Hi, I'd like a light-up toy robot for toddlers in next year's range, for children from 12 months. Parents tell us that electronic toys go dead in the hand once the batteries run out, so this one has to stay fun with none in it. The head should turn and the arms and legs should take poses and keep them. It should stand, sit and roll along when pushed. I also want a face that the child can change, and that stays changed. With batteries in, the child's touch sets off sounds and a light in the body.

It goes on our standard shelf: at most 270 mm tall, 215 wide with the arms down and 90 deep, and under 500 g with batteries. It mustn't topple on a tray tilted 8 degrees forward or back. Nothing may come off under the toy abuse loads, 90 N of pull or push and 0.34 N m of twist. The voice chip we buy runs on 3 V and draws about 120 mA at full volume into an 8 ohm speaker. I want ten hours of that from batteries any corner shop sells, and a quiet setting at least 6 dB softer. The battery door must need a tool, and its screw must stay with the door.

We plan 100,000 a year. It should sell for about 20 dollars, so it has to leave us at around 5. We're an ordinary toy factory with a toolroom, moulding, printing, welding and hand assembly lines. Around us are suppliers for castings, pressings, turned parts, springs, rubber, foam, textiles, electronics, blown and vacuum-formed plastics, and packaging.

## Design

## What a toddler does to it

Three kinds of load set the sizes.

- **Abuse.** 90 N on a foot or a cuff acts about 24 mm outside the joint, which is 90 × 24.5 = 2.2 N m on a hip. A sideways pull on the foot acts about 60 mm below it: 90 × 60 = 5.4 N m. One at the crown acts about 72 mm above the neck: 90 × 72 = 6.5 N m. The 0.34 N m twist acts on every joint.
- **Posing.** Held level by its feet, the figure hangs from two hips. I estimate 0.325 kg above them, centred 75 mm up: 0.325 × 9.81 × 0.075 = 0.24 N m.
- **Tilt.** The whole figure's centre of mass lies about 118 mm up, by estimate.

At 5 dollars there is no room for a motor. The child's hand drives everything that moves, so the toy also works without cells.

## Choices that shape the figure

| Question | Taken | Rejected, and why |
|---|---|---|
| Changing the face | Eyeballs turned over by a ratchet | A lit face needs cells. A rack turns the eyes back when its button rises |
| Splitting the shells | Front and rear, on one plane through neck, shoulder and hip axes | Left and right halves make each shoulder and hip bore a closed ring, so a flanged pivot cannot be laid in |
| Holding a pose | Notched wheel and plastic leaf | Plain friction changes with wear and grease |
| Cells | Two AA in series | AAA: 1,000 mAh / 120 mA = 8 h. Two C cells add about 135 g to 390 g and pass 500 g |
| Rolling | Four free rollers in the soles | A powered drive breaks the price |

The figure stands 238 mm high, 192 mm across the arms and about 74 mm deep.

## Joints that click and give way

Each limb and the head has a 14 mm journal with a flange of 9.1 mm radius, trapped between half bores in the torso. The journal is a tube with a 7.8 mm bore and a section modulus of 243 mm³, so 2.2 N m gives 9 MPa in ABS. The sideways 5.4 N m gives 5,400 / 243 = 22 MPa. The neck's 6.5 N m gives 6,500 / 243 = 27 MPa if the head's rim takes no share. A 12 mm journal has only 139 mm³ and would see 39 and 47 MPa. ABS yields at about 39, and a broken hip would shed small parts. With the limb hanging, a downward load lies in the parting plane, so each half carries its share without relying on the seam. With the limb swung forward it crosses the seam, as does a forward pull on the crown, and both cases have to be tested. If the seam carries no shear, two half tubes have only about 100 mm³ there: 6,500 / 100 = 65 MPa at the neck, past yield, but 2,200 / 100 = 22 MPa at a hip, since a sideways pull on the foot always lies in the leg's own parting plane. The neck's journal halves must be cemented together, which the model doesn't have yet. A straight 90 N pull shears about 69 mm² at the flange's root, at 1.3 MPa. Sideways pulls also pry at the flange; that stress, and a radius for the journal's sharp root, have still to be worked out.

A 6 mm square, moulded whole on the front shell, carries the click wheel. Neck and shoulders have 36 notches, so they step by 10 degrees and hold about 0.08 N m. An arm needs at most 0.033 × 9.81 × 0.065 = 0.02 N m. Two such clicks at the hips would give 0.16 N m and let the body drop from level. The hips therefore get 24 deeper notches and a 1.9 mm leaf, for about 0.15 N m each. These torques are estimates to be tested.

The 0.34 N m twist exceeds every click, so between its stops a joint slips. At the end of travel a raised arm meets the head, the knee meets the belt and the calf meets the back.

The hip leaves stand upright behind their wheels. A T-head at the short lower end takes the thrust both ways, and the long upper end only slides in its seat.

## A face that stays changed

The head button travels 6.5 mm. Its pawl pushes a four-tooth ratchet a quarter turn. On the same wheel, 24 teeth drive 12 on the eye shaft, so the eyes turn half over and show their other expression. A leaf on a square cam holds the wheel while the pawl springs back over the next tooth. The eye halves are moulded white and alike, so left plain they would look the same after every turn. Two are therefore pad-printed with a round open eye and two with a laughing arc, each with its pin upward. A child's finger reaches the print, so the ink has to keep to the toy limits for heavy metals.

The return spring rates about 0.38 N/mm. It pushes with 2.1 N when the button is up and 4.6 N when it is down. A hard press lands on a shelf in the rear head shell. A poked eye meets a post 0.6 mm behind it.

## Standing, sitting and rolling

The rollers touch the floor 19 mm ahead of the hip axis and 16.5 mm behind it. On the rear rollers alone the figure tips back at atan(16.5/118) = 8 degrees, so the heel has to catch it. A level rim would stand 2.2 mm up at the heel and land after 8 degrees. The heel's edge gives atan(32/118) = 15 degrees, which would leave only 7 and gain nothing. So the rim dips to 0.9 mm at the heel and lands after 3 degrees, leaving about 12. Forward, the toe lands after 7 of its atan(38/118) = 18 degrees, leaving about 11. An arm reaches about 63 mm below its shoulder, and I estimate its centre at 25 mm. Both arms held level ahead then move the figure's centre 2 × 33 × 25 / 436 = 4 mm forward and up, leaving atan(34/122) − 7 = 9 degrees; held behind, about 10. If tests show less than 8, toe and heel must grow. A flat seat behind the crotch steadies the sitting figure.

## Buttons, sound and supply

Two chest buttons and the tummy lens press silicone keys on one board. A key closes after 0.5 mm, and stops land after 1.2 mm. Props in the rear shell back the board under each stop. If one 2.5 mm leg of the lens took all 90 N, it would see 90 / 4.9 = 18 MPa.

The speaker faces a grille in the back. In the quiet position 15 ohm stands in series with its 8 ohm: 20 log (8/23) = −9 dB. A resettable fuse protects the cells, and diodes block reversed ones. That leaves the chip 2.7 V, and after ten hours, with the cells at about 1.2 V each, 2 × 1.2 − 0.3 = 2.1 V. A question to the buyer: does your chip still play on that? If not, the board needs a step-up converter.

The cell door has two tabs and an M3 screw with a waisted shank. The screw leaves its brass insert after 4 mm of its 4.5 mm float, then spins free in the door.

All seven leads stay in the torso, lie in a fork on the cell bay and end in one keyed plug. None crosses a joint, so the neck turns without end.

## Pieces at 100,000 a year

This volume pays for steel moulds. Shells have 2.2 mm walls and 1.5 degrees of draft, and draw front to back without slides. Each colour is its own resin, so the shells need no paint.

| Pieces | Material | Process and what it asks |
|---|---|---|
| Torso, head, arm and leg shells, face plate, soles, door | ABS | Moulded; screw wells in the rear shells; the door's hole is then tapped |
| Buttons, ears, eye halves, rollers, strap, switch cap | ABS | Moulded; thin walls, hollow where deep; eye halves then pad-printed |
| Tummy lens | PC, tinted | Moulded in a polished cavity |
| Click wheels, index wheel, eye shaft | PA6 | Moulded; the wheels are cored |
| Leaves, pawl, eye retainer, pinion | Acetal | Moulded; spring leaves gated so the melt runs along them |
| Key domes | Silicone | Pressed over carbon pills |
| Cell contacts | Brass C260, nickel-plated | Stamped; tabs folded at assembly |
| Cell springs; return spring | Spring steel, nickel-plated; stainless steel 304 | Coiled |
| Speaker pad | Foam | Die-cut |
| Board | FR4 | Etched and soldered |

Bought in are the speaker, slide switch, plug and socket, carbon pills, cells, 3 × 30 mm steel pins, brass insert, captive screw, and 34 tapping screws in two sizes. So are the yellow light, the fuse, three diodes, the 15 ohm resistor and the speaker's transistor, all soldered to the board. The light is yellow because that takes about 2 V; a white one takes about 3 V, and the board has 2.7 V. After ten hours it has 2.1 V, only 0.1 V more than the light takes, so the light will be dim by then; how dim has to be tested.

Your voice chip has no place on the board yet, so neither sound nor light at a touch is met. Its package, its pads and the small parts it asks for have to be worked out from its data sheet, and the model doesn't have them.

## Closing it up

1. Slip the pinion on its shaft and cement the eye halves round it, open eyes in front and laughing ones behind. Lay eyes and index wheel in the face plate, screw the retainer over them, and screw the plate into the front head shell.
2. Close the head round ears and button, then close arms and legs. Press a click wheel on each square.
3. Build lens, buttons, keys and board into the front torso.
4. Fit cell contacts, switch, speaker, strap and leaves in the rear torso, then lay in head and limbs.
5. Plug in the leads, drive six screws from behind, and fit cells and door.

For service, the leads have enough slack to lift the chest about 40 mm clear and unplug it.

## Check against the brief

| Target | Verdict |
|---|---|
| 270 × 215 × 90 mm | Met: 238 × 192 × 74 |
| Under 500 g | Met: about 390 g plus 46 g of cells |
| Poses, changed face, no cells needed | All work by hand, and the eyes carry two printed expressions; click torque and wear, the print's too, to be tested |
| Stands, sits and rolls | To be tested |
| From 12 months | Not shown: small parts, finger gaps and loudness to be tested |
| 8 degrees without toppling | About 12 backward and 11 forward by estimate with the arms down, and about 10 and 9 with both held level that way; to be tested |
| 90 N and 0.34 N m | To be tested on the whole figure, with pulls across the seam. By calculation the journals see about 9 MPa with the limb hanging, 22 MPa at the hip when the foot is pulled sideways, and up to 27 MPa at the neck when the crown is; ABS yields at about 39, and the neck's uncemented seam gives 65, a miss until it is cemented |
| 3 V, ten hours | 3 V at the cells, but about 0.3 V less behind a diode, so short of 3 V at the chip and open with the buyer; 2,000 / 120 = about 17 h; both to be tested |
| Quiet by 6 dB | 9 dB by calculation, to be tested |
| Touch sets off sounds and a light | Not yet met: keys, speaker and light are in, but the voice chip that drives them has no place yet |
| Tool-only door, captive screw | Met: cross-head screw, free after 4 mm of its 4.5 mm float |
| 100,000 a year | Moulding suits it; cavities, and labour for 3.4 million screws a year, to be worked out |
| About 5 dollars | Not costed, quotes needed; served by no motor, no slides in the shell moulds and moulded springs |

These weak spots stay open:

- 33 moulded plastic shapes and 34 tapping screws cost tooling and labour; the costing must show which can go.
- The acetal leaves are always slightly bent and may creep. If poses slacken after warm storage, they must be steel.
- Free rollers let the figure roll down a slope, even where it does not topple. May it do so on your tray, or must they drag?
- The hips have no stop lugs, so knee, belt and calf take the knocks; if these crack, lugs must be added.

design.py (build123d, millimetres) builds the pieces and their assembly, and ends with product, the parts list, where each made piece names the folder of its shop programs. Its other words: bodies: what moves as one, the first standing still; joins: how the copies of a body hold; joints: a tree, each at 0 in the pose drawn; stops: copies that meet at the end of a range; couples: gears, screws, belts and cables; followers: pushed along until they touch; rolls: how it runs on the floor; springs: their two ends; cables: drawn only; order: each copy with the way it comes from, and how far; show: about six seconds of the product at work; along: threaded on before the wire is fixed; pushed: stays until it is moved on; bends: pressed aside as the other moves; limbs: a latch, tab or flap that bends as part of its piece; yearly: how many are made in a year; spec: the ratings, loads, sizes and flows of such a product. Part 1 of 3:

FILE: design.py
"""Lights and sounds robot: a hand-posed toddler's toy in moulded ABS, with turning eyes, click joints and a tummy light."""

import math
from functools import cache
from itertools import accumulate

from build123d import *


# The shells are drawn in the figure's frame and part on the plane y = 0. Outlines are (x, z) on the
# figure's left side. Every body is shaped toward -y, and a rear half is mirrored from there.
WALL = 2.2
SLOPE = math.tan(math.radians(1.5))  # draft of the skins
RIB_DRAFT = 0.8
RIB_SLOPE, PIN_SLOPE = math.tan(math.radians(RIB_DRAFT)), math.tan(math.radians(0.6))
CONE = math.tan(math.radians(4))  # ring faces that lie along the pull lean by this
PLAY = 0.25
LIP_H, LIP_W = 1.2, 0.95

# Screws and their bosses
SHELL_SCREW, SMALL_SCREW = (2.6, 8, 4.9, 2.16), (2.3, 8, 4.4, 1.91)  # d, length, head d, head height
POST_R, PILOT_R, WELL_R, WELL_WALL, WELL_FLOOR, CUP = 2.7, 1.05, 2.8, 1.4, 1.8, 1.2
SMALL_POST_R, SMALL_PILOT_R, SMALL_PILOT_DEPTH, SMALL_CLEAR_R = 2.4, 0.9, 7.5, 1.3
PLATE, LUG = 1.6, 2.4  # flanges and frames; lugs and straps that a finger can load

# Click joints: neck and shoulders hold about 0.08 N m, hips 0.15 N m. The journals are greased
JOURNAL_R, JOURNAL_BORE_R, COLLAR, FLANGE_R, FLANGE_T, STUB = 7, 3.9, 8, 9.1, 1.8, 6
JOURNAL_END = 2.8  # the wall that closes a journal, and holds the root of the click wheel's square
NOTCH_DISH = 1  # depth of the cone that dishes that wall on a rear shell
WHEEL_T, WHEEL_GAP, WHEEL_PRESS = 4, 0.1, 0.09
FINE_WHEEL, HIP_WHEEL = (36, 9.3, 0.8, 41), (24, 8.5, 1.2, 34)  # clicks, radius, depth and half angle of the notches
LIGHT_LEAF, HIP_LEAF = (12, 12, 1.2), (7.8, 31.5, 1.9)  # from the nose to each seat, thickness
LEAF_W, LEAF_END, NOSE_H, NOSE_R, NOSE_ANGLE, PRELOAD = 4.1, 2, 1.4, 0.5, 32, 0.5
HOOK_NECK, HOOK_RIB, HOOK_HEAD, HOOK_PLAY = 2.3, 1.1, 0.9, 0.15  # a hip leaf's T-head lies behind a slotted rib, and takes the wheel's thrust both ways
HIP_TIP_L, HIP_TIP_T = 1.5, 1.3  # it tapers to its upper end, which slides on the strap
HIP_NOSE_ANGLE, HIP_NOSE_RIDE = 52, 0.2  # its nose's flatter upper flank makes the click alike both ways, and rests this far up the notch

# Head: rows are x, bottom, top, depth
HEAD_Z, NECK_Z, COLLAR_R = 195.2, 158, 17.1
HEAD_ROWS = [
    (0, 156.3, 230.2, 35.5), (17, 158.2, 229.2, 34.3), (29, 162.6, 227, 31.3),
    (39, 168, 222.4, 26.7), (46, 172.8, 217.6, 22.3), (51.6, 177.7, 212.7, 17.5),
]
CREST_RISE, CREST_X, CREST_CORNER, CREST_FRONT = 1.7, 27.6, (21, -23.4), -25.6
ANTENNA_X, ANTENNA_Z, ANTENNA_R, ANTENNA_L, ANTENNA_LEAN = 22.4, 230.4, (3.6, 4.6), 12.4, 12  # the knobs run back to the parting
HEAD_SCREWS = [(side * x, z, CUP) for x, z in ((35, 215.8), (22.5, 165.6)) for side in (1, -1)]  # x, z, y of the post's tip
NECK_BEARING, NECK_DRUM = WALL, 3.2
MASK_HALF = [(0, 164.2, 3), (41.9, 176.4, 1.8), (44.6, 204.3, 1.8), (30.2, 212.3, 1.8), (24.8, 207.8, 2), (0, 211.6, 110)]
MASK_RISE, MASK_GAP, MASK_WALL = 0.8, 0.2, 2.4
MASK_LUGS = [(side * x, z, y, web) for x, z, y, web in ((13, 213.8, -18, 207), (13.5, 164.4, -7, 170.4)) for side in (1, -1)]  # x, z, y of the seat, z of the web's back
EYE_X, EYE_Y, EYE_Z, EYE_R, EYE_FLAT, EYE_WALL = 19.7, -21.8, 189.7, 14.6, 14.2, 1.8
SOCKET_TURN, SOCKET_DIP, SOCKET_R, DISH_R = 13, 7, 12.8, 14.8
EAR_X, EAR_TIP, EAR_R, EAR_TIP_R, EAR_FLUTES = 51.6, 7, 16.3, 9.4, 16
EAR_FLANGE_R, EAR_FLANGE = 17.5, (-5, -3.6)
BUTTON_W, BUTTON_D, BUTTON_TOP, BUTTON_ARCH, BUTTON_RIBS = 33.8, 12, 237.9, 2, 5

# Eye changer
STROKE, BUTTON_FOOT, BUTTON_SCREW_X, STEM_R = 6.5, 222.8, 9, 1.7
SHELF_Z = BUTTON_FOOT - PLATE - STROKE
RETURN_SPRING = dict(wire=0.45, outer=6, active_coils=5.5, free_length=19.5, fitted_length=14, ends="closed")
SHAFT, SHAFT_FLATS, PIVOT_R, CRADLE_X, CRADLE_T = 3.5, 2.3, 1.5, 35.9, 1.8
MODULE, INDEX_TEETH, PINION_TEETH, BACKLASH = 0.7, 24, 12, 0.12  # a quarter turn of the index wheel is half a turn of the eyes
GEAR_X, GEAR_W = 3.7, 2.8
INDEX_Z, INDEX_X, INDEX_T = EYE_Z + MODULE * (INDEX_TEETH + PINION_TEETH) / 2 + 0.1, 6.1, 1.6  # the wheel's axis; place and thickness of its cradles
RATCHET_X, RATCHET_W, RATCHET_R, RATCHET_ROOT = -2.9, 4.4, 4.85, 2.1
CAM_X, CAM_W, CAM, CAM_PRELOAD = 0.8, 3, 8, 0.7
BARB_Y, BLADE_Y = 2.4, 3.9  # behind the index wheel's axis
BLADE_W, BLADE_T = 3, 1
GUIDE_X, GUIDE_Z, GUIDE_Y, BRACKET_H = 0.6, (209.6, 198), (-13.5, -4.5), 17.5  # the pawl's leg runs between a rib in front and the bracket behind
EYE_STOP_GAP, EYE_INSIDE = 0.6, EYE_FLAT - 2.8
RETAINER_Y = EYE_Y + CAM / 2 - CAM_PRELOAD
RETAINER_SCREWS = [(33, 204.4), (-33, 204.4), (0, 173)]

# Torso: rows are foot x, z, head x, z, depth, fullness at foot and head
CHEST_ROWS = [
    (0, 98, 0, 156.8, 29.2, 2.9, 2.45), (17, 98.7, 18, 157.1, 29.4, 2.8, 2.55), (32.6, 101.3, 31, 159.6, 25.6, 2.6, 2.8),
    (41, 105.6, 37, 159.1, 21.7, 2.6, 3), (44.6, 112, 39.4, 158.4, 19.2, 2.8, 3), (47.9, 121, 41.48, 157.4, 15.8, 3.2, 3),
]
BACK_SHARE = 0.9  # of the chest's depth
NECKLINE_Y, NECKLINE_Z, NECKLINE_R, NECKLINE_RISE = -25.4, 144.8, 95, 30  # the scoop between the shoulders: its foot, radius and slope
YOKE = [(25.6, -13), (22.2, -7.8), (17.7, -3.4)]  # the arc of the mound under the collar: radius, z from the neck
WAIST_SQUEEZE = 0.72  # depth to width
RINGS = [((35.2, 89.9), (37.6, 92.7), (35, 95.7)), ((31.6, 96.1), (32.4, 97.8), (31, 99.4)), ((31, 99.4), (32.5, 100.6), (33.2, 102.6))]  # arcs of radius, z
PELVIS = [(0, 56.2), (9, 56.7), (18, 58), (25.4, 62), (30, 69.5), (32.4, 79), (33.6, 86), (34.8, 90), (35.4, 93)]
PELVIS_ROOM = [(0, 58.4), (9, 58.9), (17, 60.3), (23.2, 63.8), (27.1, 70.3), (29.4, 79.4), (30.6, 86.6), (32.6, 91.4)]
ARCH = [(8.4, 54), (9.5, 66), (10.9, 72), (12.5, 77.7), (16.9, 83), (22.3, 86.3), (28, 88.3), (34, 89.3), (42, 89.8)]
PELVIS_X = 7
ARCH_ROOM = [(PELVIS_X, 50), (PELVIS_X, 73.5), (11.1, 79), (15.3, 84.6), (21.3, 88.3), (27.5, 90.5), (34, 91.4), (42, 91.9)]
BEZEL_HALF = [
    (0, 103.2, 0.45), (9, 105.2, 0.45), (16, 112.4, 0.45), (19.4, 123, 0.52),
    (18.6, 133.4, 0.6), (13.8, 141.8, 0.6), (7, 147.2, 0.56), (0, 148.8, 0.54),
]
BEZEL_Y, DOME_Z, DOME_R, DOME_RISE, DOME_SEAT = -32.6, 122.4, 13.1, 3.6, -29.4
LENS_RING = [(DOME_R - 0.5, 0.3), (14.4, -1.1), (16, -0.3), (17.1, 2.3), (17.5, 5)]  # radius, y from the bezel
CHEST_BUTTON = [
    (16.6, 111.4, 2.6), (25.8, 112.6, 3), (30.2, 118.8, 3), (44.7, 121.2, 2.6), (39.8, 151.2, 2.6),
    (30.6, 152.8, 2.6), (23.5, 145.6, 25), (12.9, 140.6, 2.6), (19.6, 127.5, 26),
]
CHEST_TABS = [(21.6, 112.6), (38.4, 120.8), (17.4, 142), (35.4, 151.2)]
BUCKLE, BUCKLE_Y, BUCKLE_LEAN = [(11.2, 88.8), (15.6, 105.4)], -29, 5
APRON, APRON_Y, APRON_LEAN = [(0, 73.4), (13, 78.4), (15.2, 91.8)], -24.8, 9
CHEVRON = [(0.1, 74.8), (11.9, 79.4), (13, 88.4), (0.1, 83)]
SHOULDER_X, SHOULDER_Z, SHOULDER_TILT, RIGHT_ARM_BACK = 44.55, 140, 10, 10
HIP_Z, HIP_X, HIP_BOSS_R = 69.5, 12.3, 9.3
RUMP_HALF, RUMP_Y = [(7.9, 56.6, 1.6), (8.7, 66, 6), (11, 75, 6), (11, 84, 2.6)], 24.6  # the flat seat on which the figure sits
BELT_SCREW = (24, 93.2)
TORSO_SCREWS = [(side * x, z, CUP) for x, z in ((22.5, 151.3), (37.6, 110.6), BELT_SCREW) for side in (1, -1)]

# Back and electrics
BACK_Y = 28.5
BACK_HALF = [(29, 77.5, 4), (29, 98.5, 4), (32.6, 104, 4), (32.6, 148, 6), (27, 156.4, 6)]
BAY_Z, BAY_L, BAY_W, BAY_WALL, BAY_FLOOR = 128, 56, 30, 2.6, 11.6  # two IEC LR6 cells
CELL_D, CELL_L, CELL_PITCH = 14.3, 50.3, 15
DOOR_T, DOOR_LEDGE, DOOR_SCREW_Z, DOOR_TAB_X, DOOR_TAB_W = 2, 1.6, 148.5, 9.4, 4
DOOR_BOSS_R, DOOR_SEAT, DOOR_LAND = 4.4, 26, 2  # the boss round the screw, y of the head's seat, the tapped length under it
# The screw's waist lets it draw back 4.5 in the door, and it is out of the insert after 4: it then spins free and stays in the door.
INSERT_D, INSERT_L, DOOR_THREAD, DOOR_SCREW_L, CAPTIVE_NECK = 4, 4, 3, 10, (2.2, 6.5)
INSERT_Y = DOOR_SEAT - DOOR_SCREW_L
CELL_Y = BAY_FLOOR + 7.35
CONTACT_T, CONTACT_W, CONTACT_H, CONTACT_TAB = 0.5, 11, 12.5, (3.4, 5.9)
CONTACT_X = BAY_L / 2 - CONTACT_T
FOLD_Y, FOLD = 2, 45  # the tabs are folded over behind the bay's floor
CELL_SPRING = dict(wire=0.5, outer=5.4, active_coils=3, free_length=8.5, fitted_length=2 * CONTACT_X - CELL_L, ends="closed")
SPEAKER_Z, SPEAKER_R, SPEAKER_T, SPEAKER_Y = 95, 13.5, 5, 25.5
PAD_R, PAD_T, PAD_SQUEEZED = 6, 2, 1.4
STRAP_Y, STRAP_SCREW = SPEAKER_Y - SPEAKER_T - PAD_SQUEEZED, (16.6, 99.2)
SWITCH_X, SWITCH_Z, SWITCH_Y, SWITCH_L, SWITCH_W, SWITCH_TRAVEL, SWITCH_KNOB = 20.2, 105.7, 24.8, 14, 6, 4, (3.8, 3.2)
SWITCH_PINS = {"off": -4, "quiet": -2, "common": 2, "loud": 4}
BOARD_Y, BOARD_T = -12.4, 1.2
BOARD_HALF = [(0, 105), (15, 105), (26, 107.6), (34.6, 112), (34.6, 120.6), (38.2, 124), (38.2, 128), (34.8, 147.8), (0, 147.8)]
BOARD_SCREWS = [(31.4, 114.4), (-31.4, 114.4), (0, 142.4)]
KEY_H, KEY_GAP, KEY_PEG_X, KEY_PEG_R = 5, 0.65, 5.4, 0.8
PILL_R, PILL_T = 1.5, 0.6  # half of it is sunk in the plunger
KEY_PRELOAD, KEY_TRAVEL = 0.15, 1.2  # a key closes after 0.5 mm, wherever its button is pressed; the rest of the travel squeezes its plunger
KEY_TOP, STOP_TIP = BOARD_Y - BOARD_T - KEY_H + KEY_PRELOAD, BOARD_Y - BOARD_T - KEY_TRAVEL
CHEST_KEY, CHEST_STOPS = (27.5, 132), [(22.6, 117), (36, 125.5), (32.4, 146), (20.5, 138.5)]  # stop pins land on the board
TUMMY_RING = [(v.X, DOME_Z + v.Y) for v in (Vector(0, -11.2).rotate(Axis.Z, 60 * k) for k in range(6))]
TUMMY_KEYS, TUMMY_STOPS = TUMMY_RING[::2], TUMMY_RING[1::2]  # three keys in parallel round the LED, and a stop leg between each two
KEYS = [CHEST_KEY, (-CHEST_KEY[0], CHEST_KEY[1]), *TUMMY_KEYS]
PROP_R, PROP_GAP, DOME_KEY_W = 1.6, 0.15, 2  # a prop stands behind the board at every stop; a rib keeps the lens from turning
SOCKET_AT, PLUG_PITCH, SOCKET_H, PLUG_H = (-15, 111.4), 2, 6, 8  # JST PH, 7 ways, on the back of the board
PLUG_WAYS = ["cell-", "cell+", "common", "quiet", "loud", "speaker+", "speaker-"]
FUSE_AT, RESISTOR_AT, TRANSISTOR_AT = (14, 109), (0, 116.5), (0, 121)  # on the back of the board, clear of the props
DIODES_AT = [(21, 110), (21, 113), (14, 113.4)]
LEAD_D, CLIP_AT, CLIP_H = 0.9, (6, 124), 5.4  # the leads lie two abreast in a fork on the bay's floor

# Arm: the guard's outline is x, z, fullness
GUARD = [
    (50.4, 124.7, 0.86), (54.6, 126.6, 0.88), (61, 133.2, 0.9), (68, 140.7, 0.9), (75, 148.2, 0.9), (81, 154.3, 0.8),
    (82.6, 157.8, 0.7), (80.8, 161.2, 0.64), (74.7, 164.6, 0.6), (64.4, 166.4, 0.58), (52.6, 163.5, 0.58), (45.5, 159.4, 0.62),
    (43, 155.4, 0.7), (43.7, 149.5, 0.78), (45.3, 140.4, 0.85), (46.8, 131.8, 0.88), (47.7, 127.2, 0.88),
]
GUARD_CROWN, GUARD_DEPTH = (60.5, 142), 18
GUARD_STUDS, STUD_R = [(51.8, 136.6), (58.8, 144.6), (66.5, 152.2), (74.2, 159.4)], 2.2
UPPER_ARM = [
    (55, 120.4, 0.7), (66, 123, 0.6), (75, 130, 0.6), (76.8, 137.4, 0.6), (73, 145.6, 0.6),
    (66, 150, 0.6), (56, 142, 0.6), (51.8, 129, 0.75), (52, 123.4, 0.75),
]
FOREARM_X, CUFF_Z, CUFF_R, CUFF_TUBE, KNOB_R = 68.6, 97.4, 17.5, 4.2, 6
FOREARM = [(17.4, 96), (18.9, 103), (19.6, 111), (19.2, 121), (17.7, 131), (15.4, 140), (12, 148)]  # radius, z
ELBOW_Z, ELBOW_TILT = 135.4, 32
PANEL_LINE, PANEL_LINE_W, PANEL_LINE_DEPTH = [(62.2, 134), (63.4, 114.5), (73.5, 110.5), (73.8, 99)], 1.6, 0.95
FIN_X, FIN_Z, FIN_R, FIN_T = 83.2, 121, 12.6, 6.8
FIST_X, FIST_Z, FIST_SQUEEZE = 65.2, 92.6, 0.76
SHIELD = [(0, 77.6), (8, 79.2), (15.4, 84.4), (19.4, 91.4), (20.4, 97.6)]  # radius, z
KNUCKLE_Z, KNUCKLE_SIZE = 94.2, (10.6, 17, 17.6)
FINGERS = [(13.8, 0.8, 5.6), (11.5, 5.2, 4.6), (8.7, 8.8, 3.8), (5.4, 11.6, 2.8)]  # radius, depth, crown
ARM_SCREWS = [(61.5, 149, -4), (68.6, 117.5, -6)]

# Leg: rows are z, inner x, outer x, front depth, rear depth
THIGH = [
    (29, 48.4, 0.56), (38.6, 50, 0.58), (46, 55, 0.6), (48.7, 62.4, 0.6), (48.3, 69.6, 0.57), (46.2, 78, 0.54),
    (42.6, 84.2, 0.53), (38.6, 87.5, 0.54), (33, 88.4, 0.55), (27, 87.3, 0.55), (21.6, 85, 0.55), (16.8, 81.5, 0.55),
    (13.7, 76.6, 0.56), (12.9, 70, 0.57), (12.8, 62, 0.53), (12.9, 56.6, 0.49), (15.2, 51.8, 0.48), (20.5, 49, 0.52),
]
THIGH_CROWN, THIGH_DEPTH = (32.5, 69), 17.6
KNEE_ROWS = [
    (32, 13.6, 59, 22, 21), (40, 13.4, 59, 22, 21), (47, 14, 57.8, 21.2, 20.4),
    (53, 16.2, 55.7, 19.4, 19), (58, 20, 52.7, 17, 17), (62, 24.4, 49, 14, 14), (65, 30, 43, 9, 9),
]
BOOT_ROWS = [
    (7, 5.8, 67.8, 35.8, 30.4), (14, 7, 66.3, 34.8, 29.2), (21, 7.9, 64.9, 29.8, 27.4),
    (28, 9.1, 63.2, 26.4, 25.6), (35.4, 11, 61, 24.2, 23.4),
]
LEG_ROOM_ROWS = [
    (-1, 6.8, 66.8, 35, 29.6), (6, 7.7, 65.9, 34.2, 28.6), (13, 9, 64.3, 32.8, 27.2), (20, 10.1, 62.8, 27.9, 25.4),
    (27, 11.6, 60.9, 24.2, 23.3), (34, 15.2, 57.3, 20.4, 19.4), (41, 15.7, 56.7, 19.7, 18.7),
    (48, 16.6, 55.2, 18.7, 18), (54, 19.4, 52.7, 16.6, 16.3), (60, 25.4, 47.8, 12.6, 12.6),
]
FOOT_X, FOOT_HALF_W, TOE, HEEL = 36.8, 32.8, 38, 32.4
RIM_Z, RIM_TOP, TOE_BAND_TOP, TOE_STUDS, TOE_STUD_Z = 1.8, 9, 17, (-20.6, -7.4, 7.4, 20.6), 9.2
HEEL_SKID = [(8, 0.5, 0), (14, RIM_Z, 0)]  # the rim dips at the heel, and catches the figure when it rocks back
KNEE_CAP_X, KNEE_CAP_Z, KNEE_CAP_R = 33.8, 56, 7.2
KNEE_CAP_ROWS = [(46, 13, 58, 22.3, 0), (52, 14, 56, 20.9, 0), (58, 15.5, 54, 18.9, 0), (64, 18, 51, 16.6, 0)]
KEEPER_X, KEEPER_TOP = 13.4, 24  # the webs over the axles run up into the boot's screw posts
LEG_SCREWS = [(32, 72, -5), *((FOOT_X + side * KEEPER_X, KEEPER_TOP, -11) for side in (-1, 1))]
SOLE_Z, SOLE_T, SOLE_INSET = 3.6, 2, 1.9
ROLLER_Y, ROLLER_R, ROLLER_W, AXLE_D, AXLE_L = (-19, 16.5), 8, 22, 3, 30

# Each joint's frame lies on the torso's outer bearing face; its y axis is the joint's and points at the limb.
FORWARD = (0, -1, 0)
NECK = Plane((0, 0, NECK_Z), (1, 0, 0), FORWARD)
SHOULDER = Plane((SHOULDER_X, 0, SHOULDER_Z), Vector(0, 0, -1).rotate(Axis.Y, -SHOULDER_TILT), FORWARD)
HIP = Plane((HIP_X, 0, HIP_Z), (0, 0, -1), FORWARD)
HIP_BEARING = HIP_X - PELVIS_X
THRUST = 0.35  # between a flange and its wall


# ------------------------------------------------------------------ outlines and plain bodies


def both_sides(half):
    """A closed outline from its left half, which runs upward."""
    return [*half, *((-p[0], *p[1:]) for p in half[::-1] if p[0])]


def polygon(*points):
    return Face(Wire.make_polygon(points))


def outline(corners, radius=1.0, grow=0.0):
    """A face within corners (x, z) or (x, z, corner radius), grown all round."""
    with BuildSketch() as sketch:
        with BuildLine():
            FilletPolyline([c[:2] for c in corners], radius=[c[2] if len(c) > 2 else radius for c in corners], close=True)
        make_face()
        if grow:
            offset(amount=grow, kind=Kind.INTERSECTION)
    return sketch.face()


def curved(points):
    """The face between a smooth curve of (radius, height) and the axis."""
    with BuildSketch() as sketch:
        with BuildLine():
            Spline(*points)
            Polyline(points[-1], *[(0, p[1]) for p in (points[-1], points[0]) if p[0]], points[0])
        make_face()
    return sketch.face()


def drawn(face, start, end, taper=0.0):
    """An (x, z) face drawn from y = start to y = end; it narrows on the way by taper."""
    face = Plane.XZ.offset(-start) * face
    with BuildPart() as prism:
        extrude(face if face.normal_at().Y * (end - start) > 0 else -face, amount=abs(end - start), taper=taper)
    return prism.solid()


def peg(x, z, radius, tip, root, slope=RIB_SLOPE):
    """A round pin along y, of that radius at its tip and thicker toward its root."""
    length, seat = abs(root - tip), Plane((x, tip, z), (1, 0, 0), (0, root - tip, 0))
    return Solid.make_cone(radius, radius + slope * length, length, seat) if slope else Solid.make_cylinder(radius, length, seat)


def rib(x, z, width, height, tip, root, frame=Plane.XZ, slope=RIB_SLOPE):
    """A block along y, of that size at its tip and thicker toward its root; x and z lie in frame."""
    more = 2 * slope * abs(root - tip)
    ends = [frame * Pos(x, z, -y) * Wire.make_rect(width + d, height + d) for y, d in ((tip, 0), (root, more))]
    return Solid.make_loft(ends, ruled=True)


def turned(profile, frame=Plane.XZ, arc=180):
    """A (radius, height) face turned about the frame's y axis; 180 degrees give the front half."""
    return Solid.revolve(frame * profile, arc, Axis(frame.origin, -frame.y_dir))


def upright(x):
    return Plane((x, 0, 0), (1, 0, 0), FORWARD)


def squeezed(body, x=1.0, y=1.0):
    """A turned body made oval; its flat faces stay true planes."""
    faces = body.scale((x, y, 1), about=(0, 0, 0)).faces()
    return Solid(Shell([Face(face.outer_wire()) if face.is_planar else face for face in faces]))


def behind(body):
    return body.mirror(Plane.XZ)


def other_side(body):
    return body.mirror(Plane.YZ)


def pair(body):
    return [body, other_side(body)]


def bun(x, z, radius, crown, y=0.0, shank=0.0):
    """Half a spheroid that looks forward from y, on a drafted shank."""
    with BuildPart() as body:
        with BuildSketch(Plane(origin=(x, y, z))):
            with BuildLine():
                Bezier((0, -crown), (radius, -crown), (radius, 0), weights=[1, math.sqrt(0.5), 1])  # a quarter of an ellipse
                Polyline((radius, 0), *([(radius + shank * SLOPE, shank)] if shank else []), (0, shank), (0, -crown))
            make_face()
        revolve(axis=Axis((x, y, z), (0, 1, 0)))
    return body.solid()


def skin_y(body, x, z):
    """Where the front of a body lies at x, z."""
    return min(point.Y for point, _ in body.find_intersection_points(Axis((x, 0, z), FORWARD)))


def stud(body, x, z):
    return bun(x, z, STUD_R, 1.9, skin_y(body, x, z) + 0.4, shank=4.5)


def off_parting(edges):
    return ShapeList(edge for edge in edges if edge.bounding_box().min.Y < -0.1)


# ------------------------------------------------------------------ sculpted bodies


def inward(ring):
    """For each corner of an anticlockwise outline, the step that moves both its sides in by 1."""
    steps = []
    for a, b, c in zip(ring[-1:] + ring[:-1], ring, ring[1:] + ring[:1]):
        before, after = ((q - p).normalized().cross(Vector(0, 1, 0)) for p, q in ((a, b), (b, c)))
        steps.append((before + after) / (1 + before.dot(after)))
    return steps


def softened(ring, passes):
    for _ in range(passes):
        ring = [(a + b * 2 + c) / 4 for a, b, c in zip(ring[-1:] + ring[:-1], ring, ring[1:] + ring[:1])]
    return ring


def pillow(points, crown, depth, wall=0.0, base=0.0, flat=0.08, soften=2):
    """A cushion that rises from an outline of (x, z, fullness) to a small flat at its crown.
    Fullness 0.55 is an ellipse, 0.9 nearly square. With wall: the room inside it."""
    rim, top = [Vector(x, -base, z) for x, z, _ in points], Vector(crown[0], -base, crown[1])
    along = [0, *accumulate((b - a).length for a, b in zip(rim, rim[1:] + rim[:1]))]
    ways, rise = inward(rim), Vector(0, base + wall - depth, 0)
    rim = [point + way * wall for point, way in zip(rim, ways)]
    cheek = [point + (way * SLOPE * rise.length + rise) * full for point, way, (*_, full) in zip(rim, ways, points)]
    brow = softened([top + (point - top) * (flat + full * (1 - flat)) + rise for point, (*_, full) in zip(rim, points)], soften)
    cap = softened([top + (point - top) * flat + rise for point in rim], 3 * soften)
    sections = []
    for t in (k / 8 for k in range(9)):
        ring = [a * (1 - t) ** 3 + (b * (1 - t) + c * t) * 3 * t * (1 - t) + d * t**3 for a, b, c, d in zip(rim, cheek, brow, cap)]
        sections.append(Wire([Edge.make_spline(ring, periodic=True, parameters=along)]))
    return Solid.make_loft(sections)


def half_oval(a, b, depth, full=(2, 2), tip=0.0):
    """An arch from a to b that leans in by the draft. full is 2 for an ellipse and 3 for a fuller end,
    at a and at b; tip leans the whole arch sideways."""
    middle, half = (a + b) / 2, (b - a) / 2
    lean = SLOPE * depth / half.length
    out = (Vector(FORWARD) + half.normalized().cross(Vector(0, 1, 0)) * tip) * depth
    turns, points = [k * math.pi / 12 for k in range(13)], []
    for t in turns:
        power = full[t > math.pi / 2]
        size = (abs(math.cos(t)) ** power + abs(math.sin(t)) ** power) ** (-1 / power)
        across, high = math.cos(t) * size, math.sin(t) * size
        points.append(middle - half * across * (1 - lean * high) + out * high)
    return Edge.make_spline(points, [half * lean + out, half * lean - out], parameters=turns, scale=False)


def evenly(rows, count):
    """Rows at even steps on smooth curves through the given ones, since a loft through uneven sections bulges."""
    steps = [math.dist(a[:4], b[:4]) for a, b in zip(rows, rows[1:])]
    rates = [[(v - u) / h for u, v in zip(a, b)] for a, b, h in zip(rows, rows[1:], steps)]
    slopes = [[(p * k + q * h) / (h + k) for p, q in zip(a, b)] for a, b, h, k in zip(rates, rates[1:], steps, steps[1:])]
    first, last = ([1.5 * r - 0.5 * s for r, s in zip(rates[k], slopes[k])] for k in (0, -1))
    slopes, out = [first, *slopes, last], []
    for i in range(count):
        run, k = i * sum(steps) / (count - 1), 0
        while k < len(steps) - 1 and run > steps[k]:
            run, k = run - steps[k], k + 1
        t, h = run / steps[k], steps[k]
        out.append([
            a + (b - a) * t * t * (3 - 2 * t) + h * t * (1 - t) * (p * (1 - t) - q * t)
            for a, b, p, q in zip(rows[k], rows[k + 1], slopes[k], slopes[k + 1])
        ])
    return out


def vault(arches, ruled=False):
    """The solid under a loft through arches that stand on the parting."""
    roof = Shell.make_loft([Wire([arch]) for arch in arches], ruled)
    chords = [Edge.make_line(arch @ 1, arch @ 0) for arch in (arches[0], arches[-1])]
    ends = [Face(Wire([arch, chord])) for arch, chord in zip((arches[0], arches[-1]), chords)]
    floor = Face(Wire([edge for edge in roof.edges() if abs(edge.center().Y) < 1e-4] + chords))
    return Solid(Shell([*roof.faces(), *ends, floor]))


def hull(rows, wall=0.0):
    """A body that is alike on both sides of x = 0, lofted through arches (foot x, z, head x, z, depth,
    fullness). With wall: the room inside it, or the body grown if wall is negative."""
    rows = [(-r[0], r[1], -r[2], *r[3:]) for r in rows[:0:-1]] + rows
    ring = [Vector(r[0], 0, r[1]) for r in rows] + [Vector(r[2], 0, r[3]) for r in rows[::-1]]
    ring = [point + way * wall for point, way in zip(ring, inward(ring))]
    moved = []
    for k, row in enumerate(rows):
        before, after = rows[max(k - 1, 0)], rows[min(k + 1, len(rows) - 1)]
        slant = 2 * (after[4] - before[4]) / (after[0] + after[2] - before[0] - before[2])
        end = (k == len(rows) - 1) - (k == 0)
        depth = row[4] - wall * (math.hypot(1, slant) - abs(slant * end))
        moved.append((ring[k].X, ring[k].Z, ring[-1 - k].X, ring[-1 - k].Z, depth, *(row[5:] or (2, 2))))
    rows = evenly(moved, 17)
    tips = [SLOPE * (2 * k / (len(rows) - 1) - 1) for k in range(len(rows))]
    return vault([half_oval(Vector(r[0], 0, r[1]), Vector(r[2], 0, r[3]), r[4], r[5:], tip) for r, tip in zip(rows, tips)])


def stack(rows, rear=False, ruled=False):
    """A loft upward through half ellipses (z, x0, x1, front depth, rear depth)."""
    rows = [(z, x0, x1, depths[rear]) for z, x0, x1, *depths in rows]
    rows = rows if ruled else evenly(rows, len(rows) + 4)
    return vault([half_oval(Vector(x0, 0, z), Vector(x1, 0, z), depth) for z, x0, x1, depth in rows], ruled)


def tablet(face, y, lean, edge=0.0, back=12.0):
    """A flat raised panel whose face lies at y and leans back toward its foot."""
    with BuildPart() as panel:
        add(drawn(face, y + back, y - 3, 6))
        split(bisect_by=Plane((0, y, face.center().Y), z_dir=Vector(0, 1, 0).rotate(Axis.X, lean)), keep=Keep.TOP)
        if edge:
            fillet(panel.faces().sort_by(Axis.Y)[0].edges(), edge)
    return panel.solid()


# ------------------------------------------------------------------ what all shells share


def lips(room, groove=False, keep=lambda point: True):
    """Tongues along the rim of a front shell, or the rebates that take them in the rear shell."""
    rim = room.faces().filter_by(Plane.XZ).sort_by(Axis.Y)[-1]
    near, far, more, height = (-0.6, LIP_W + 0.16, 0.3, LIP_H + 0.15) if groove else (0.06, LIP_W + 0.06, 0, LIP_H)
    strips = []
    for edge in rim.outer_wire().edges():
        runs = [[]]
        for length in range(3, round(edge.length) - 2):
            runs[-1].append(length) if keep(edge @ (length / edge.length)) else runs.append([])
        for run in (r for r in runs if len(r) > 4):
            spots = [length / edge.length for length in (run[0] - more, *run[1:-1], run[-1] + more)]
            out = [(edge % spot).cross(Vector(0, 1, 0)) for spot in spots]
            side = -1 if rim.is_inside(edge @ spots[1] + out[1] * 0.3) else 1
            inner, outer = ([edge @ spot + way * side * d for spot, way in zip(spots, out)] for d in (near, far))
            sides = [Edge.make_spline(inner), Edge.make_line(inner[-1], outer[-1]), Edge.make_spline(outer), Edge.make_line(outer[0], inner[0])]
            strips.append(Solid.extrude(Face(Wire(sides)), (0, height, 0)))
    return strips


def clear_of(spots, distance):
    return lambda point: all(math.dist((point.X, point.Z), spot[:2]) > distance for spot in spots)


def posts(screws, root=-45):
    """The front shell's screw posts; root = 0 gives only what stands beyond the parting."""
    return [peg(x, z, POST_R, y, root) for x, z, y in screws if y > root]


def pilots(screws, room):
    """Pilot holes, cored down to the wall's level."""
    floors = [min(skin_y(room, x, z) + 1.5, y - 7.6) for x, z, y in screws]
    return [peg(x, z, PILOT_R - (y - floor) * PIN_SLOPE, floor, y + 1, PIN_SLOPE) for (x, z, y), floor in zip(screws, floors)]


def wells(screws, root=45):
    """The rear shell's tubes round the screws; root = 0 gives only what stands beyond the parting."""
    return [peg(x, z, WELL_R + WELL_WALL, y - CUP, root) for x, z, y in screws if y - CUP < root]


def well_holes(screws):
    """For each screw: the cup that takes the post, the hole for the shank and the well for head and driver."""
    holes = []
    for x, z, y in screws:
        holes += [peg(x, z, POST_R + 0.15, y, y - CUP - 1), peg(x, z, 1.45, y - 0.5, y + 3, 0), peg(x, z, WELL_R, y + WELL_FLOOR, 45)]
    return holes


def small_pilot(x, z, y, way):
    return peg(x, z, SMALL_PILOT_R - SMALL_PILOT_DEPTH * PIN_SLOPE, y + way * SMALL_PILOT_DEPTH, y - way, PIN_SLOPE)


def wheel_seat(bearing, drum=0.0):
    """How far the middle of a click wheel lies inside the bearing face."""
    return bearing + THRUST + FLANGE_T + drum + WHEEL_GAP + WHEEL_T / 2


def journal(frame, bearing, shoulder, drum=0.0):
    """Half of a limb's pivot: thrust collar, journal and retaining flange."""
    neck, end = -bearing - THRUST, -bearing - THRUST - FLANGE_T - drum
    lean = (FLANGE_R - JOURNAL_R) * CONE
    profile = [
        (0, 3), (shoulder, 3), (shoulder, PLAY + lean), (JOURNAL_R, PLAY), (JOURNAL_R, neck),
        (FLANGE_R, neck - lean), (FLANGE_R, neck - FLANGE_T + 2 * lean),
    ]
    if drum:
        profile += [(JOURNAL_R, neck - FLANGE_T + lean), (JOURNAL_R, end + 2 * lean)]
    return turned(polygon(*profile, (0, end)), frame)


def stub(frame, bearing, drum=0.0):
    """The cored square on a front shell's pivot, which carries the click wheel; it runs whole through the journal's end wall."""
    middle = -wheel_seat(bearing, drum)
    with BuildPart() as square:
        with BuildSketch(frame):
            with Locations((0, middle - 0.1 + JOURNAL_END / 2)):
                Rectangle(STUB, WHEEL_T + 0.2 + JOURNAL_END)
            chamfer(vertices().sort_by(Axis.Y)[:2], 0.4)
        extrude(amount=STUB / 2, both=True, taper=0.5)
        ends = square.faces().filter_by(Plane.XZ).edges().sort_by(Axis(frame.origin, frame.y_dir))[:2]
        chamfer(ends, 0.3)
        add(rib(0, middle - 0.1, 2.4, 1.5, -1, STUB, frame), mode=Mode.SUBTRACT)
    return square.solid()


def journal_floor(bearing, drum=0.0):
    """Where the inside of a journal's end wall lies from the bearing face."""
    return JOURNAL_END - bearing - THRUST - FLANGE_T - drum


def stub_notch(frame, bearing, drum=0.0):
    """The gap in the end wall of a rear shell's journal that closes over the square's root, and the dish round it on whose rim the mould parts."""
    end = journal_floor(bearing, drum) - JOURNAL_END
    gap = rib(0, end + JOURNAL_END / 2, STUB + PLAY, JOURNAL_END + 1, (STUB + PLAY) / 2, -1, frame)
    return [gap, behind(turned(polygon((0, end), (JOURNAL_R, end), (0, end + NOTCH_DISH)), frame))]


def journal_bore(frame, bearing, reach, drum=0.0):
    floor = journal_floor(bearing, drum)
    return turned(polygon((0, floor), (JOURNAL_BORE_R, floor + 0.3), (JOURNAL_BORE_R, reach), (0, reach + 0.3)), frame)


def pivot_ribs(frame):
    """Two ribs inside a limb, which carry its pivot's bending into the shell."""
    return [rib(side * (COLLAR - 0.6), 6, 1.3, 12, -1.6, -40, frame) for side in (1, -1)]


def bearing_bore(frame, bearing):
    radius = JOURNAL_R + PLAY / 2
    return turned(polygon((0, -bearing - 1), (radius, -bearing - 1), (radius, 1), (0, 1)), frame, 360)


def nose_setback(half_angle):
    """How far a leaf's round nose lies from the apex of a V that touches it."""
    return NOSE_R * (1 / math.sin(math.radians(half_angle)) - 1)


def notch_radius(wheel):
    """How far from a wheel's axis the leaf's nose rests in a notch."""
    _, radius, depth, half_angle = wheel
    return radius - depth + nose_setback(half_angle)


def leaf_back(wheel, leaf):
    """How far from a wheel's axis the back of its leaf lies."""
    return notch_radius(wheel) - PRELOAD + NOSE_H + leaf[-1]


def hip_leaf_back():
    return leaf_back(HIP_WHEEL, HIP_LEAF) + HIP_NOSE_RIDE


# ------------------------------------------------------------------ head


@cache
def skull(wall=0.0):
    return hull([(x, bottom, x, top, depth) for x, bottom, top, depth in HEAD_ROWS], wall)


def antennae(wall=0.0):
    """Two eggs that lie fore and aft on the crest; with wall, their cores."""
    half_w, half_h = (r - wall for r in ANTENNA_R)
    egg = squeezed(bun(0, 0, half_h, ANTENNA_L - 2 * wall, shank=wall), x=half_w / half_h)
    return pair(Pos(ANTENNA_X, 0, ANTENNA_Z) * Rot(0, ANTENNA_LEAN, 0) * egg)


@cache
def head_skin():
    corner_x, corner_y = CREST_CORNER
    with BuildPart() as crest:
        with BuildSketch(Plane.XY.offset(208)):
            with BuildLine():
                cheek = Spline((CREST_X, 2), (CREST_X - 0.9, -12), CREST_CORNER, tangents=((-0.03, -1), (-0.55, -1)))
                mirror(cheek, Plane.YZ)
                ThreePointArc((-corner_x, corner_y), (0, CREST_FRONT), CREST_CORNER)
                Line((CREST_X, 2), (-CREST_X, 2))
            make_face()
            fillet(vertices().sort_by(Axis.Y)[:2], 2.5)
        extrude(amount=30)
        add(skull(-CREST_RISE), mode=Mode.INTERSECT)
        fillet(off_parting(crest.faces().sort_by(Axis.Z)[-1].edges()), 1.3)
    with BuildPart() as skin:
        add(skull())
        split(bisect_by=Plane((0, 0, NECK_Z + 1.2), z_dir=(0, SLOPE, 1)), keep=Keep.TOP)
        add(crest)
        add(antennae())
        add(turned(outline([(0, PLAY + 0.15, 0), (COLLAR_R, PLAY + 0.5, 0.8), (COLLAR_R + 0.4, 8, 0), (0, 8, 0)]), NECK))
        add(journal(NECK, NECK_BEARING, 9, NECK_DRUM))
    return skin.solid()


def ear_frame():
    return Plane((EAR_X, 0, HEAD_Z), (0, 0, -1), FORWARD)


@cache
def head_room():
    """The hollow of a head shell, with the rings that carry the ears and the ribs over the button's flange."""
    with BuildPart() as ring:
        add(rib(EAR_X + EAR_FLANGE[0] + 3.4, HEAD_Z, 10, 56, 0, -30, slope=SLOPE))
        add(turned(polygon((0, -10), (15, -10), (15, 5), (0, 5)), ear_frame(), 360), mode=Mode.SUBTRACT)
    with BuildPart() as room:
        add(skull(WALL))
        split(bisect_by=Plane((0, 0, NECK_Z + 1.1 + WALL), z_dir=(0, SLOPE, 1)), keep=Keep.TOP)
        add(pair(ring.solid()), mode=Mode.SUBTRACT)
        add(pair(rib(BUTTON_W / 2 + 1, BUTTON_FOOT + PLATE + 3.05, 3.4, 6, 1, -30)), mode=Mode.SUBTRACT)
    return room.solid()


def head_openings():
    """Ear seats, button slot, neck bore and the cores of the antennae, for a front shell."""
    start, end = EAR_FLANGE[0] - 0.2, EAR_FLANGE[1] + 0.2
    bore, groove = EAR_R + PLAY, EAR_FLANGE_R + 0.3
    seat = polygon((0, start - 0.4), (14, start - 0.4), (groove, start + 0.05), (groove, end - 0.05), (bore, end + 0.15), (bore, 2), (0, 2))
    with BuildPart() as slot:
        with BuildSketch(Plane.XY.offset(BUTTON_FOOT)):
            with Locations((0, -BUTTON_D / 4 + 0.8)):
                Trapezoid(BUTTON_W + 0.9, BUTTON_D / 2 + 2.2, 88.5, rotation=180)
            fillet(vertices().sort_by(Axis.Y)[:2], 2)
        extrude(amount=15)
    return [*pair(turned(seat, ear_frame(), 360)), slot.solid(), journal_bore(NECK, NECK_BEARING, 5, NECK_DRUM), *antennae(2)]


def head_lips(groove):
    away = clear_of(HEAD_SCREWS, 7.5)
    return lips(skull(WALL), groove, lambda p: away(p) and (20 if p.Z < HEAD_Z else 27) < abs(p.X) < 43)


def mask_prism(grow):
    return drawn(outline(both_sides(MASK_HALF), grow=grow + 0.4), -3, -40, RIB_DRAFT)


@cache
def make_head_front():
    with BuildPart() as room:
        add(head_room())
        add(posts(HEAD_SCREWS), mode=Mode.SUBTRACT)
        add([peg(x, z, SMALL_POST_R, y, -40) for x, z, y, _ in MASK_LUGS], mode=Mode.SUBTRACT)
    with BuildPart() as shell:
        add(head_skin())
        add(stub(NECK, NECK_BEARING, NECK_DRUM))
        add(room, mode=Mode.SUBTRACT)
        add(mask_prism(0), mode=Mode.SUBTRACT)
        add(head_openings(), mode=Mode.SUBTRACT)
        add(posts(HEAD_SCREWS, 0) + head_lips(False))
        add(pilots(HEAD_SCREWS, skull(WALL)), mode=Mode.SUBTRACT)
        add([small_pilot(x, z, y, -1) for x, z, y, _ in MASK_LUGS], mode=Mode.SUBTRACT)
    return shell.part


@cache
def make_head_rear():
    with BuildPart() as room:
        add(behind(head_room()))
        add(wells(HEAD_SCREWS), mode=Mode.SUBTRACT)
    with BuildPart() as bracket:  # a box that bears the return spring, stops the button and guides the pawl
        middle = SHELF_Z - BRACKET_H / 2 - 0.06
        add(rib(0, middle, 9.8, BRACKET_H, GUIDE_Y[1], 40))
        add(rib(0, middle, 6.2, BRACKET_H - 4.6, 41, GUIDE_Y[1] - 1), mode=Mode.SUBTRACT)
        add(pair(rib(INDEX_X + 0.2, INDEX_Z, INDEX_T - 0.2, 5, EYE_Y + PIVOT_R + 0.4, 40, slope=PIN_SLOPE)))  # they shut the index wheel's cradles
        add(pair(rib(INDEX_X - 1, INDEX_Z, 2, 3.6, GUIDE_Y[1] + 0.5, 40)))
        for size in ((7, 1.4), (1.4, 7)):  # a cross behind each eye
            add(pair(rib(EYE_X, EYE_Z, *size, EYE_Y + EYE_R + EYE_STOP_GAP, 40, slope=PIN_SLOPE)))
        add(behind(skull(WALL / 2)).fuse(rib(0, GUIDE_Z[1], 54, 40, EYE_Y, 1)), mode=Mode.INTERSECT)
        with BuildSketch(Plane.XY.offset(SHELF_Z - 4)):
            Circle(STEM_R + 0.3)
            with BuildLine():
                Polyline((STEM_R + 0.3, 0), (STEM_R + 0.5, -6), (-STEM_R - 0.5, -6), (-STEM_R - 0.3, 0), close=True)
            make_face()
        extrude(amount=6, mode=Mode.SUBTRACT)
    with BuildPart() as shell:
        add(behind(head_skin()))
        add(room, mode=Mode.SUBTRACT)
        add([behind(tool) for tool in head_openings()], mode=Mode.SUBTRACT)
        add(stub_notch(NECK, NECK_BEARING, NECK_DRUM), mode=Mode.SUBTRACT)
        add(bracket)
        add(head_lips(True), mode=Mode.SUBTRACT)
        add(well_holes(HEAD_SCREWS), mode=Mode.SUBTRACT)
        back = min(shell.faces(), key=lambda face: face.distance_to((0, 40, HEAD_Z)))
        fillet([edge for mouth in back.inner_wires() for edge in mouth.edges()], 0.5)
    return shell.part


def socket_frame():
    """At the middle of the left eye; its y axis looks out through the mask."""
    gaze = Vector(FORWARD).rotate(Axis.X, SOCKET_DIP).rotate(Axis.Z, SOCKET_TURN)
    across = Vector(1, 0, 0).rotate(Axis.Z, SOCKET_TURN)
    return Plane((EYE_X, EYE_Y, EYE_Z), gaze.cross(across), gaze.cross(across).cross(gaze))

@cache
def make_face_plate():
    ball = EYE_R + 0.4
    start, throat = (math.sqrt(ball**2 - 4.4**2), 4.4), (SOCKET_R, math.sqrt(ball**2 - SOCKET_R**2))
    with BuildSketch() as socket:
        with BuildLine():
            RadiusArc(start, throat, -ball)
            Polyline(throat, (DISH_R, 14), (DISH_R, 18), (0, 18), (0, start[1]), start)
        make_face()
    rim = turned(polygon((0, 5), (15.4, 5), (18.4, 14), (0, 14)), socket_frame(), 360)
    with BuildPart() as room:  # rims, webs, cradles, posts and the pawl's guide behind the mask
        add(skull(MASK_WALL - MASK_RISE))
        add(pair(rim), mode=Mode.SUBTRACT)
        add([rib(x, web + math.copysign(4, z - web), 6.4, 8, y + LUG - 0.2, -40) for x, z, y, web in MASK_LUGS], mode=Mode.SUBTRACT)
        add(pair(rib(CRADLE_X, EYE_Z, CRADLE_T, 7.4, EYE_Y + PIVOT_R + 0.15, -40)), mode=Mode.SUBTRACT)
        add(pair(rib(INDEX_X + 0.1, INDEX_Z, INDEX_T - 0.2, 6.4, EYE_Y + PIVOT_R + 0.15, -40, slope=PIN_SLOPE)), mode=Mode.SUBTRACT)
        add([peg(x, z, SMALL_POST_R, RETAINER_Y, -40) for x, z in RETAINER_SCREWS], mode=Mode.SUBTRACT)
        add(rib(GUIDE_X - 0.1, GUIDE_Z[0], 1.8, 1.8, GUIDE_Y[0], -40), mode=Mode.SUBTRACT)
    with BuildPart() as mask:
        add(skull(-MASK_RISE))
        add(mask_prism(-MASK_GAP), mode=Mode.INTERSECT)
        add(pair(turned(socket.face(), socket_frame(), 360)), mode=Mode.SUBTRACT)
        front = mask.faces().sort_by(Axis.Y)[0]
        fillet([edge for hole in front.inner_wires() for edge in hole.edges()], 1.4)
        fillet(mask.faces().sort_by(Axis.Y)[0].outer_wire().edges(), 0.7)
        add(room, mode=Mode.SUBTRACT)
        for x, z, y, web in MASK_LUGS:
            with BuildSketch(Plane.XZ.offset(-y)):
                with Locations((x, (z + web) / 2 + math.copysign(1.7, z - web))):
                    RectangleRounded(5.8, abs(z - web) + 2.4, 1.6)
                with Locations((x, z)):
                    Circle(SMALL_CLEAR_R, mode=Mode.SUBTRACT)
            extrude(amount=-LUG)
        for x, z in ((CRADLE_X, EYE_Z), (INDEX_X, INDEX_Z)):
            with BuildSketch(Plane.YZ.offset(x - 1.5)):
                with Locations((EYE_Y + 2, z)):
                    SlotCenterToCenter(4, 2 * PIVOT_R + PLAY)
            add(pair(extrude(amount=3, mode=Mode.PRIVATE)), mode=Mode.SUBTRACT)
        with Locations((0, EYE_Y, EYE_Z)):  # room for the corners of the shaft
            Cylinder(2.9, 2 * CRADLE_X - CRADLE_T - 0.5, rotation=(0, 90, 0), mode=Mode.SUBTRACT)
        add([small_pilot(x, z, RETAINER_Y, -1) for x, z in RETAINER_SCREWS], mode=Mode.SUBTRACT)
    return mask.part


@cache
def make_eye_half():
    """Two of these, pin in hole, are joined round the shaft with solvent cement."""
    inner, dowel_z = EYE_R - EYE_WALL, 11.8
    along = Plane((0, 0, 0), (0, 0, -1), FORWARD)

    def ball(radius, flat):
        edge = math.sqrt(radius**2 - flat**2)
        with BuildSketch() as profile:
            with BuildLine():
                ThreePointArc((edge, -flat), (radius, 0), (edge, flat))
                Polyline((edge, flat), (0, flat + edge * CONE), (0, -flat - edge * CONE), (edge, -flat))
            make_face()
        return turned(profile.face(), along)

    with BuildPart() as room:
        add(ball(inner, EYE_INSIDE))
        add([peg(0, side * dowel_z, 1.8, 1, -15) for side in (1, -1)], mode=Mode.SUBTRACT)
    with BuildPart() as half:
        add(ball(EYE_R, EYE_FLAT - 0.15))
        add(room, mode=Mode.SUBTRACT)
        Box(2 * EYE_R + 2, SHAFT_FLATS + 0.1, SHAFT + 0.1, mode=Mode.SUBTRACT)
        add(peg(0, dowel_z, 0.7, 1.5, 0))
        add(peg(0, -dowel_z, 0.78, -1.9, 1), mode=Mode.SUBTRACT)
    return half.part


@cache
def make_eye_shaft():
    """A square bar with a shoulder for the pinion. The walls of each eye close on two pairs of flats."""
    key_end = CRADLE_X - CRADLE_T / 2 - 0.5
    with BuildPart() as shaft:
        Box(2 * key_end, SHAFT_FLATS, SHAFT)
        Box(2 * (EYE_X - EYE_FLAT - 0.3), SHAFT, SHAFT)
        with Locations((EYE_X, 0, 0), (-EYE_X, 0, 0)):
            Box(2 * EYE_INSIDE + 0.2, SHAFT, SHAFT)
        with BuildSketch(Plane.YZ.offset(key_end)):
            Circle(PIVOT_R)
        extrude(amount=CRADLE_T + 0.8)
        chamfer(shaft.edges().sort_by(Axis.X)[-1], 0.3)
        mirror(about=Plane.YZ)
        with Locations((GEAR_X - GEAR_W / 2 - 0.75, 0, 0)):
            Cylinder(2.8, 1.4, rotation=(0, 90, 0))
    return shaft.part


def gear_outline(teeth):
    """Involute teeth of 20 degrees, the first on the x axis."""
    pitch, pressure = MODULE * teeth / 2, math.radians(20)
    base, root, tip = pitch * math.cos(pressure), pitch - 1.25 * MODULE, pitch + MODULE

    def flank(radius, side):
        roll = math.acos(min(base / radius, 1))
        half = (math.pi * MODULE - BACKLASH) / (4 * pitch) + math.tan(pressure) - pressure - math.tan(roll) + roll
        return Vector(radius, 0).rotate(Axis.Z, side * math.degrees(half))

    with BuildSketch() as gear:
        with BuildLine():
            for turn in (360 * k / teeth for k in range(teeth)):
                rise, fall = ([flank(r, side).rotate(Axis.Z, turn) for r in (root, base, pitch, (pitch + tip) / 2, tip)] for side in (-1, 1))
                for side in (rise, fall):
                    Line(*side[:2])
                    Spline(*side[1:])
                Line(rise[-1], fall[-1])
                Line(fall[0], rise[0].rotate(Axis.Z, 360 / teeth))
        make_face()
    return gear.face()


@cache
def make_eye_pinion():
    """It slips on the shaft's square, between the shoulder and the left eye."""
    with BuildPart() as pinion:
        with BuildSketch():
            add(gear_outline(PINION_TEETH))
            Rectangle(SHAFT + 0.08, SHAFT + 0.08, mode=Mode.SUBTRACT)
        extrude(amount=GEAR_W / 2, both=True)
    return pinion.part


@cache
def make_index_wheel():
    """A four-tooth ratchet, a square cam for the leaf and a gear, along z on two pivots."""
    with BuildPart() as wheel:
        with BuildSketch(Plane.XY.offset(RATCHET_X)):
            with PolarLocations(0, 4, 45):
                Polygon((0, 0), (0, -RATCHET_ROOT), (RATCHET_R - 0.15, -0.55), (RATCHET_R, 0), align=None)
        extrude(amount=RATCHET_W / 2, both=True)
        with BuildSketch(Plane.XY.offset(CAM_X)):
            RectangleRounded(CAM, CAM, 1.4)
        extrude(amount=CAM_W / 2, both=True)
        with BuildSketch(Plane.XY.offset(GEAR_X)):
            add(gear_outline(INDEX_TEETH), rotation=180 / INDEX_TEETH)
        extrude(amount=GEAR_W / 2, both=True)
        with BuildSketch(Plane.XY.offset(GEAR_X + GEAR_W / 2)):
            Circle(PIVOT_R + 1.4)
        extrude(amount=-4, taper=1, mode=Mode.SUBTRACT)
        Cylinder(PIVOT_R, 2 * INDEX_X + INDEX_T + 0.6)
        chamfer([wheel.edges().sort_by(Axis.Z)[k] for k in (0, -1)], 0.3)
    return wheel.part


@cache
def make_eye_retainer():
    """A frame behind the eyes that shuts their cradles and carries the leaf for the index wheel's cam."""
    (top_x, top_z), _, (_, hub_z) = RETAINER_SCREWS
    with BuildSketch() as side:
        with BuildLine():
            Spline((0, hub_z), (10, 174.3), (EYE_X, 173.4), (31.4, 178), (CRADLE_X + 0.5, EYE_Z), (top_x, top_z))
        trace(line_width=3)
        with Locations((top_x, top_z)):
            Circle(3)
    with BuildPart() as frame:
        with BuildSketch(Plane.XZ.offset(-RETAINER_Y)):
            add(side.sketch)
            mirror(about=Plane.YZ)
            with Locations((0, hub_z + 0.6)):
                RectangleRounded(13, 7, 2)
            near, far, root, tip = CAM_X - CAM_W / 2 + 0.4, CAM_X + CAM_W / 2 - 0.4, hub_z + 2.6, INDEX_Z + 3.5
            Polygon(  # the leaf widens toward its root, as its load does
                (-4.6, root), (4.6, root), (4.6, EYE_Z - 9), (far, EYE_Z - 5), (far, tip),
                (near, tip), (near, INDEX_Z - 4.5), (-4.6, EYE_Z - 1), align=None,
            )
            with Locations(*RETAINER_SCREWS):
                Circle(SMALL_CLEAR_R, mode=Mode.SUBTRACT)
        extrude(amount=-PLATE)
        add(pair(rib(CRADLE_X + 0.3, EYE_Z, 1.8, 4.4, EYE_Y + PIVOT_R + 0.17, RETAINER_Y + 0.5)))
    return frame.part


@cache
def make_head_button():
    base, seat = BUTTON_FOOT + PLATE, SHELF_Z + RETURN_SPRING["fitted_length"]
    radius = BUTTON_W**2 / (8 * BUTTON_ARCH)

    def cap(wall):
        with BuildPart() as body:
            with BuildSketch(Plane.XY.offset(BUTTON_FOOT)):
                RectangleRounded(BUTTON_W + 0.3 - 2 * wall, BUTTON_D + 0.1 - 2 * wall, 2.4 - wall)
            extrude(amount=17, taper=RIB_DRAFT)
            with Locations((0, 0, BUTTON_TOP - radius)):
                Cylinder(radius - wall, 30, rotation=(90, 0, 0), mode=Mode.INTERSECT)
        return body.solid()

    with BuildPart() as room:  # bosses and the spring's seat
        add(cap(PLATE))
        with BuildSketch(Plane.XY.offset(BUTTON_TOP)):
            with Locations((BUTTON_SCREW_X, 0), (-BUTTON_SCREW_X, 0)):
                Circle(SMALL_POST_R + 0.2)
        extrude(amount=BUTTON_FOOT - BUTTON_TOP, taper=RIB_DRAFT, mode=Mode.SUBTRACT)
        with BuildSketch(Plane.XY.offset(BUTTON_TOP)):
            Rectangle(1.4, BUTTON_D + 2)
            Rectangle(2 * BUTTON_SCREW_X, 1.4)
        extrude(amount=seat - BUTTON_TOP, taper=RIB_DRAFT, mode=Mode.SUBTRACT)
    with BuildPart() as grip:
        with BuildSketch(Plane.XY.offset(BUTTON_TOP - BUTTON_ARCH - 0.4)):
            with GridLocations(5.6, 0, BUTTON_RIBS, 1):
                SlotOverall(BUTTON_D - 4.6, 3, rotation=90)
        extrude(amount=4)
        with Locations((0, 0, BUTTON_TOP - radius)):
            Cylinder(radius + 0.25, 30, rotation=(90, 0, 0), mode=Mode.INTERSECT)
    with BuildPart() as button:
        add(cap(0))
        fillet(button.faces().sort_by(Axis.Z)[-1].edges(), 1.5)
        add(grip)
        with BuildSketch(Plane.XY.offset(BUTTON_FOOT)):
            RectangleRounded(BUTTON_W + 4.4, BUTTON_D + 2.4, 2)
        extrude(amount=base - BUTTON_FOOT)
        add(room, mode=Mode.SUBTRACT)
        with Locations((0, 0, SHELF_Z - 4.5)):
            Cone(STEM_R - 0.1, STEM_R + 0.25, BUTTON_TOP - SHELF_Z + 3.3, align=(Align.CENTER, Align.CENTER, Align.MIN))
        with BuildSketch(Plane.XY.offset(BUTTON_FOOT)):
            with Locations((BUTTON_SCREW_X, 0), (-BUTTON_SCREW_X, 0)):
                Circle(SMALL_PILOT_R)
        extrude(amount=11.5, taper=0.6, mode=Mode.SUBTRACT)
    return button.part


@cache
def make_pawl():
    """A foot under the head button, a springy blade whose barb pushes the index wheel a quarter turn, and a stiff leg
    that keeps the barb over its tooth however the button is pressed."""
    foot, tip = BUTTON_FOOT - PLATE, INDEX_Z - BARB_Y + STROKE
    face, lean = EYE_Y + BLADE_Y, (BUTTON_FOOT - tip) * math.tan(math.radians(1))
    with BuildPart() as blade:
        with BuildSketch(Plane.YZ.offset(RATCHET_X)):
            barb = [(EYE_Y + BARB_Y, tip), (face + BLADE_T, tip)]
            Polygon(
                *barb, (face + BLADE_T + lean, foot), (face + 8, foot), (face + 8, BUTTON_FOOT), (face + lean + 1.4, BUTTON_FOOT),
                (face + lean, foot + 0.4), (face, tip + 4.6), (EYE_Y + BARB_Y, tip + 0.5), align=None,
            )
        extrude(amount=4, both=True)
        with BuildSketch(Plane.XZ.offset(30)):
            with Locations((RATCHET_X, tip - 1)):
                Trapezoid(BLADE_W, 32, 89.4, align=(Align.CENTER, Align.MIN))
        extrude(amount=-30, mode=Mode.INTERSECT)
    with BuildPart() as pawl:
        with BuildSketch(Plane.XY.offset(foot)):
            SlotCenterToCenter(2 * BUTTON_SCREW_X, 7)
            Circle(5.6)
            Polygon((RATCHET_X - 3, face + 4), (GUIDE_X + 1.8, face + 4), (GUIDE_X + 1.8, -3), (-BUTTON_SCREW_X, -3), align=None)
            Circle(RETURN_SPRING["outer"] / 2 + 0.4, mode=Mode.SUBTRACT)
            with Locations((BUTTON_SCREW_X, 0), (-BUTTON_SCREW_X, 0)):
                Circle(SMALL_CLEAR_R, mode=Mode.SUBTRACT)
        extrude(amount=PLATE)
        add(blade)
        with BuildSketch(Plane.XY.offset(foot)):
            with Locations((GUIDE_X, sum(GUIDE_Y) / 2)):
                Rectangle(2, GUIDE_Y[1] - GUIDE_Y[0] - 0.2)
        extrude(amount=GUIDE_Z[1] - 1.5 - foot, taper=0.55)
    return pawl.part
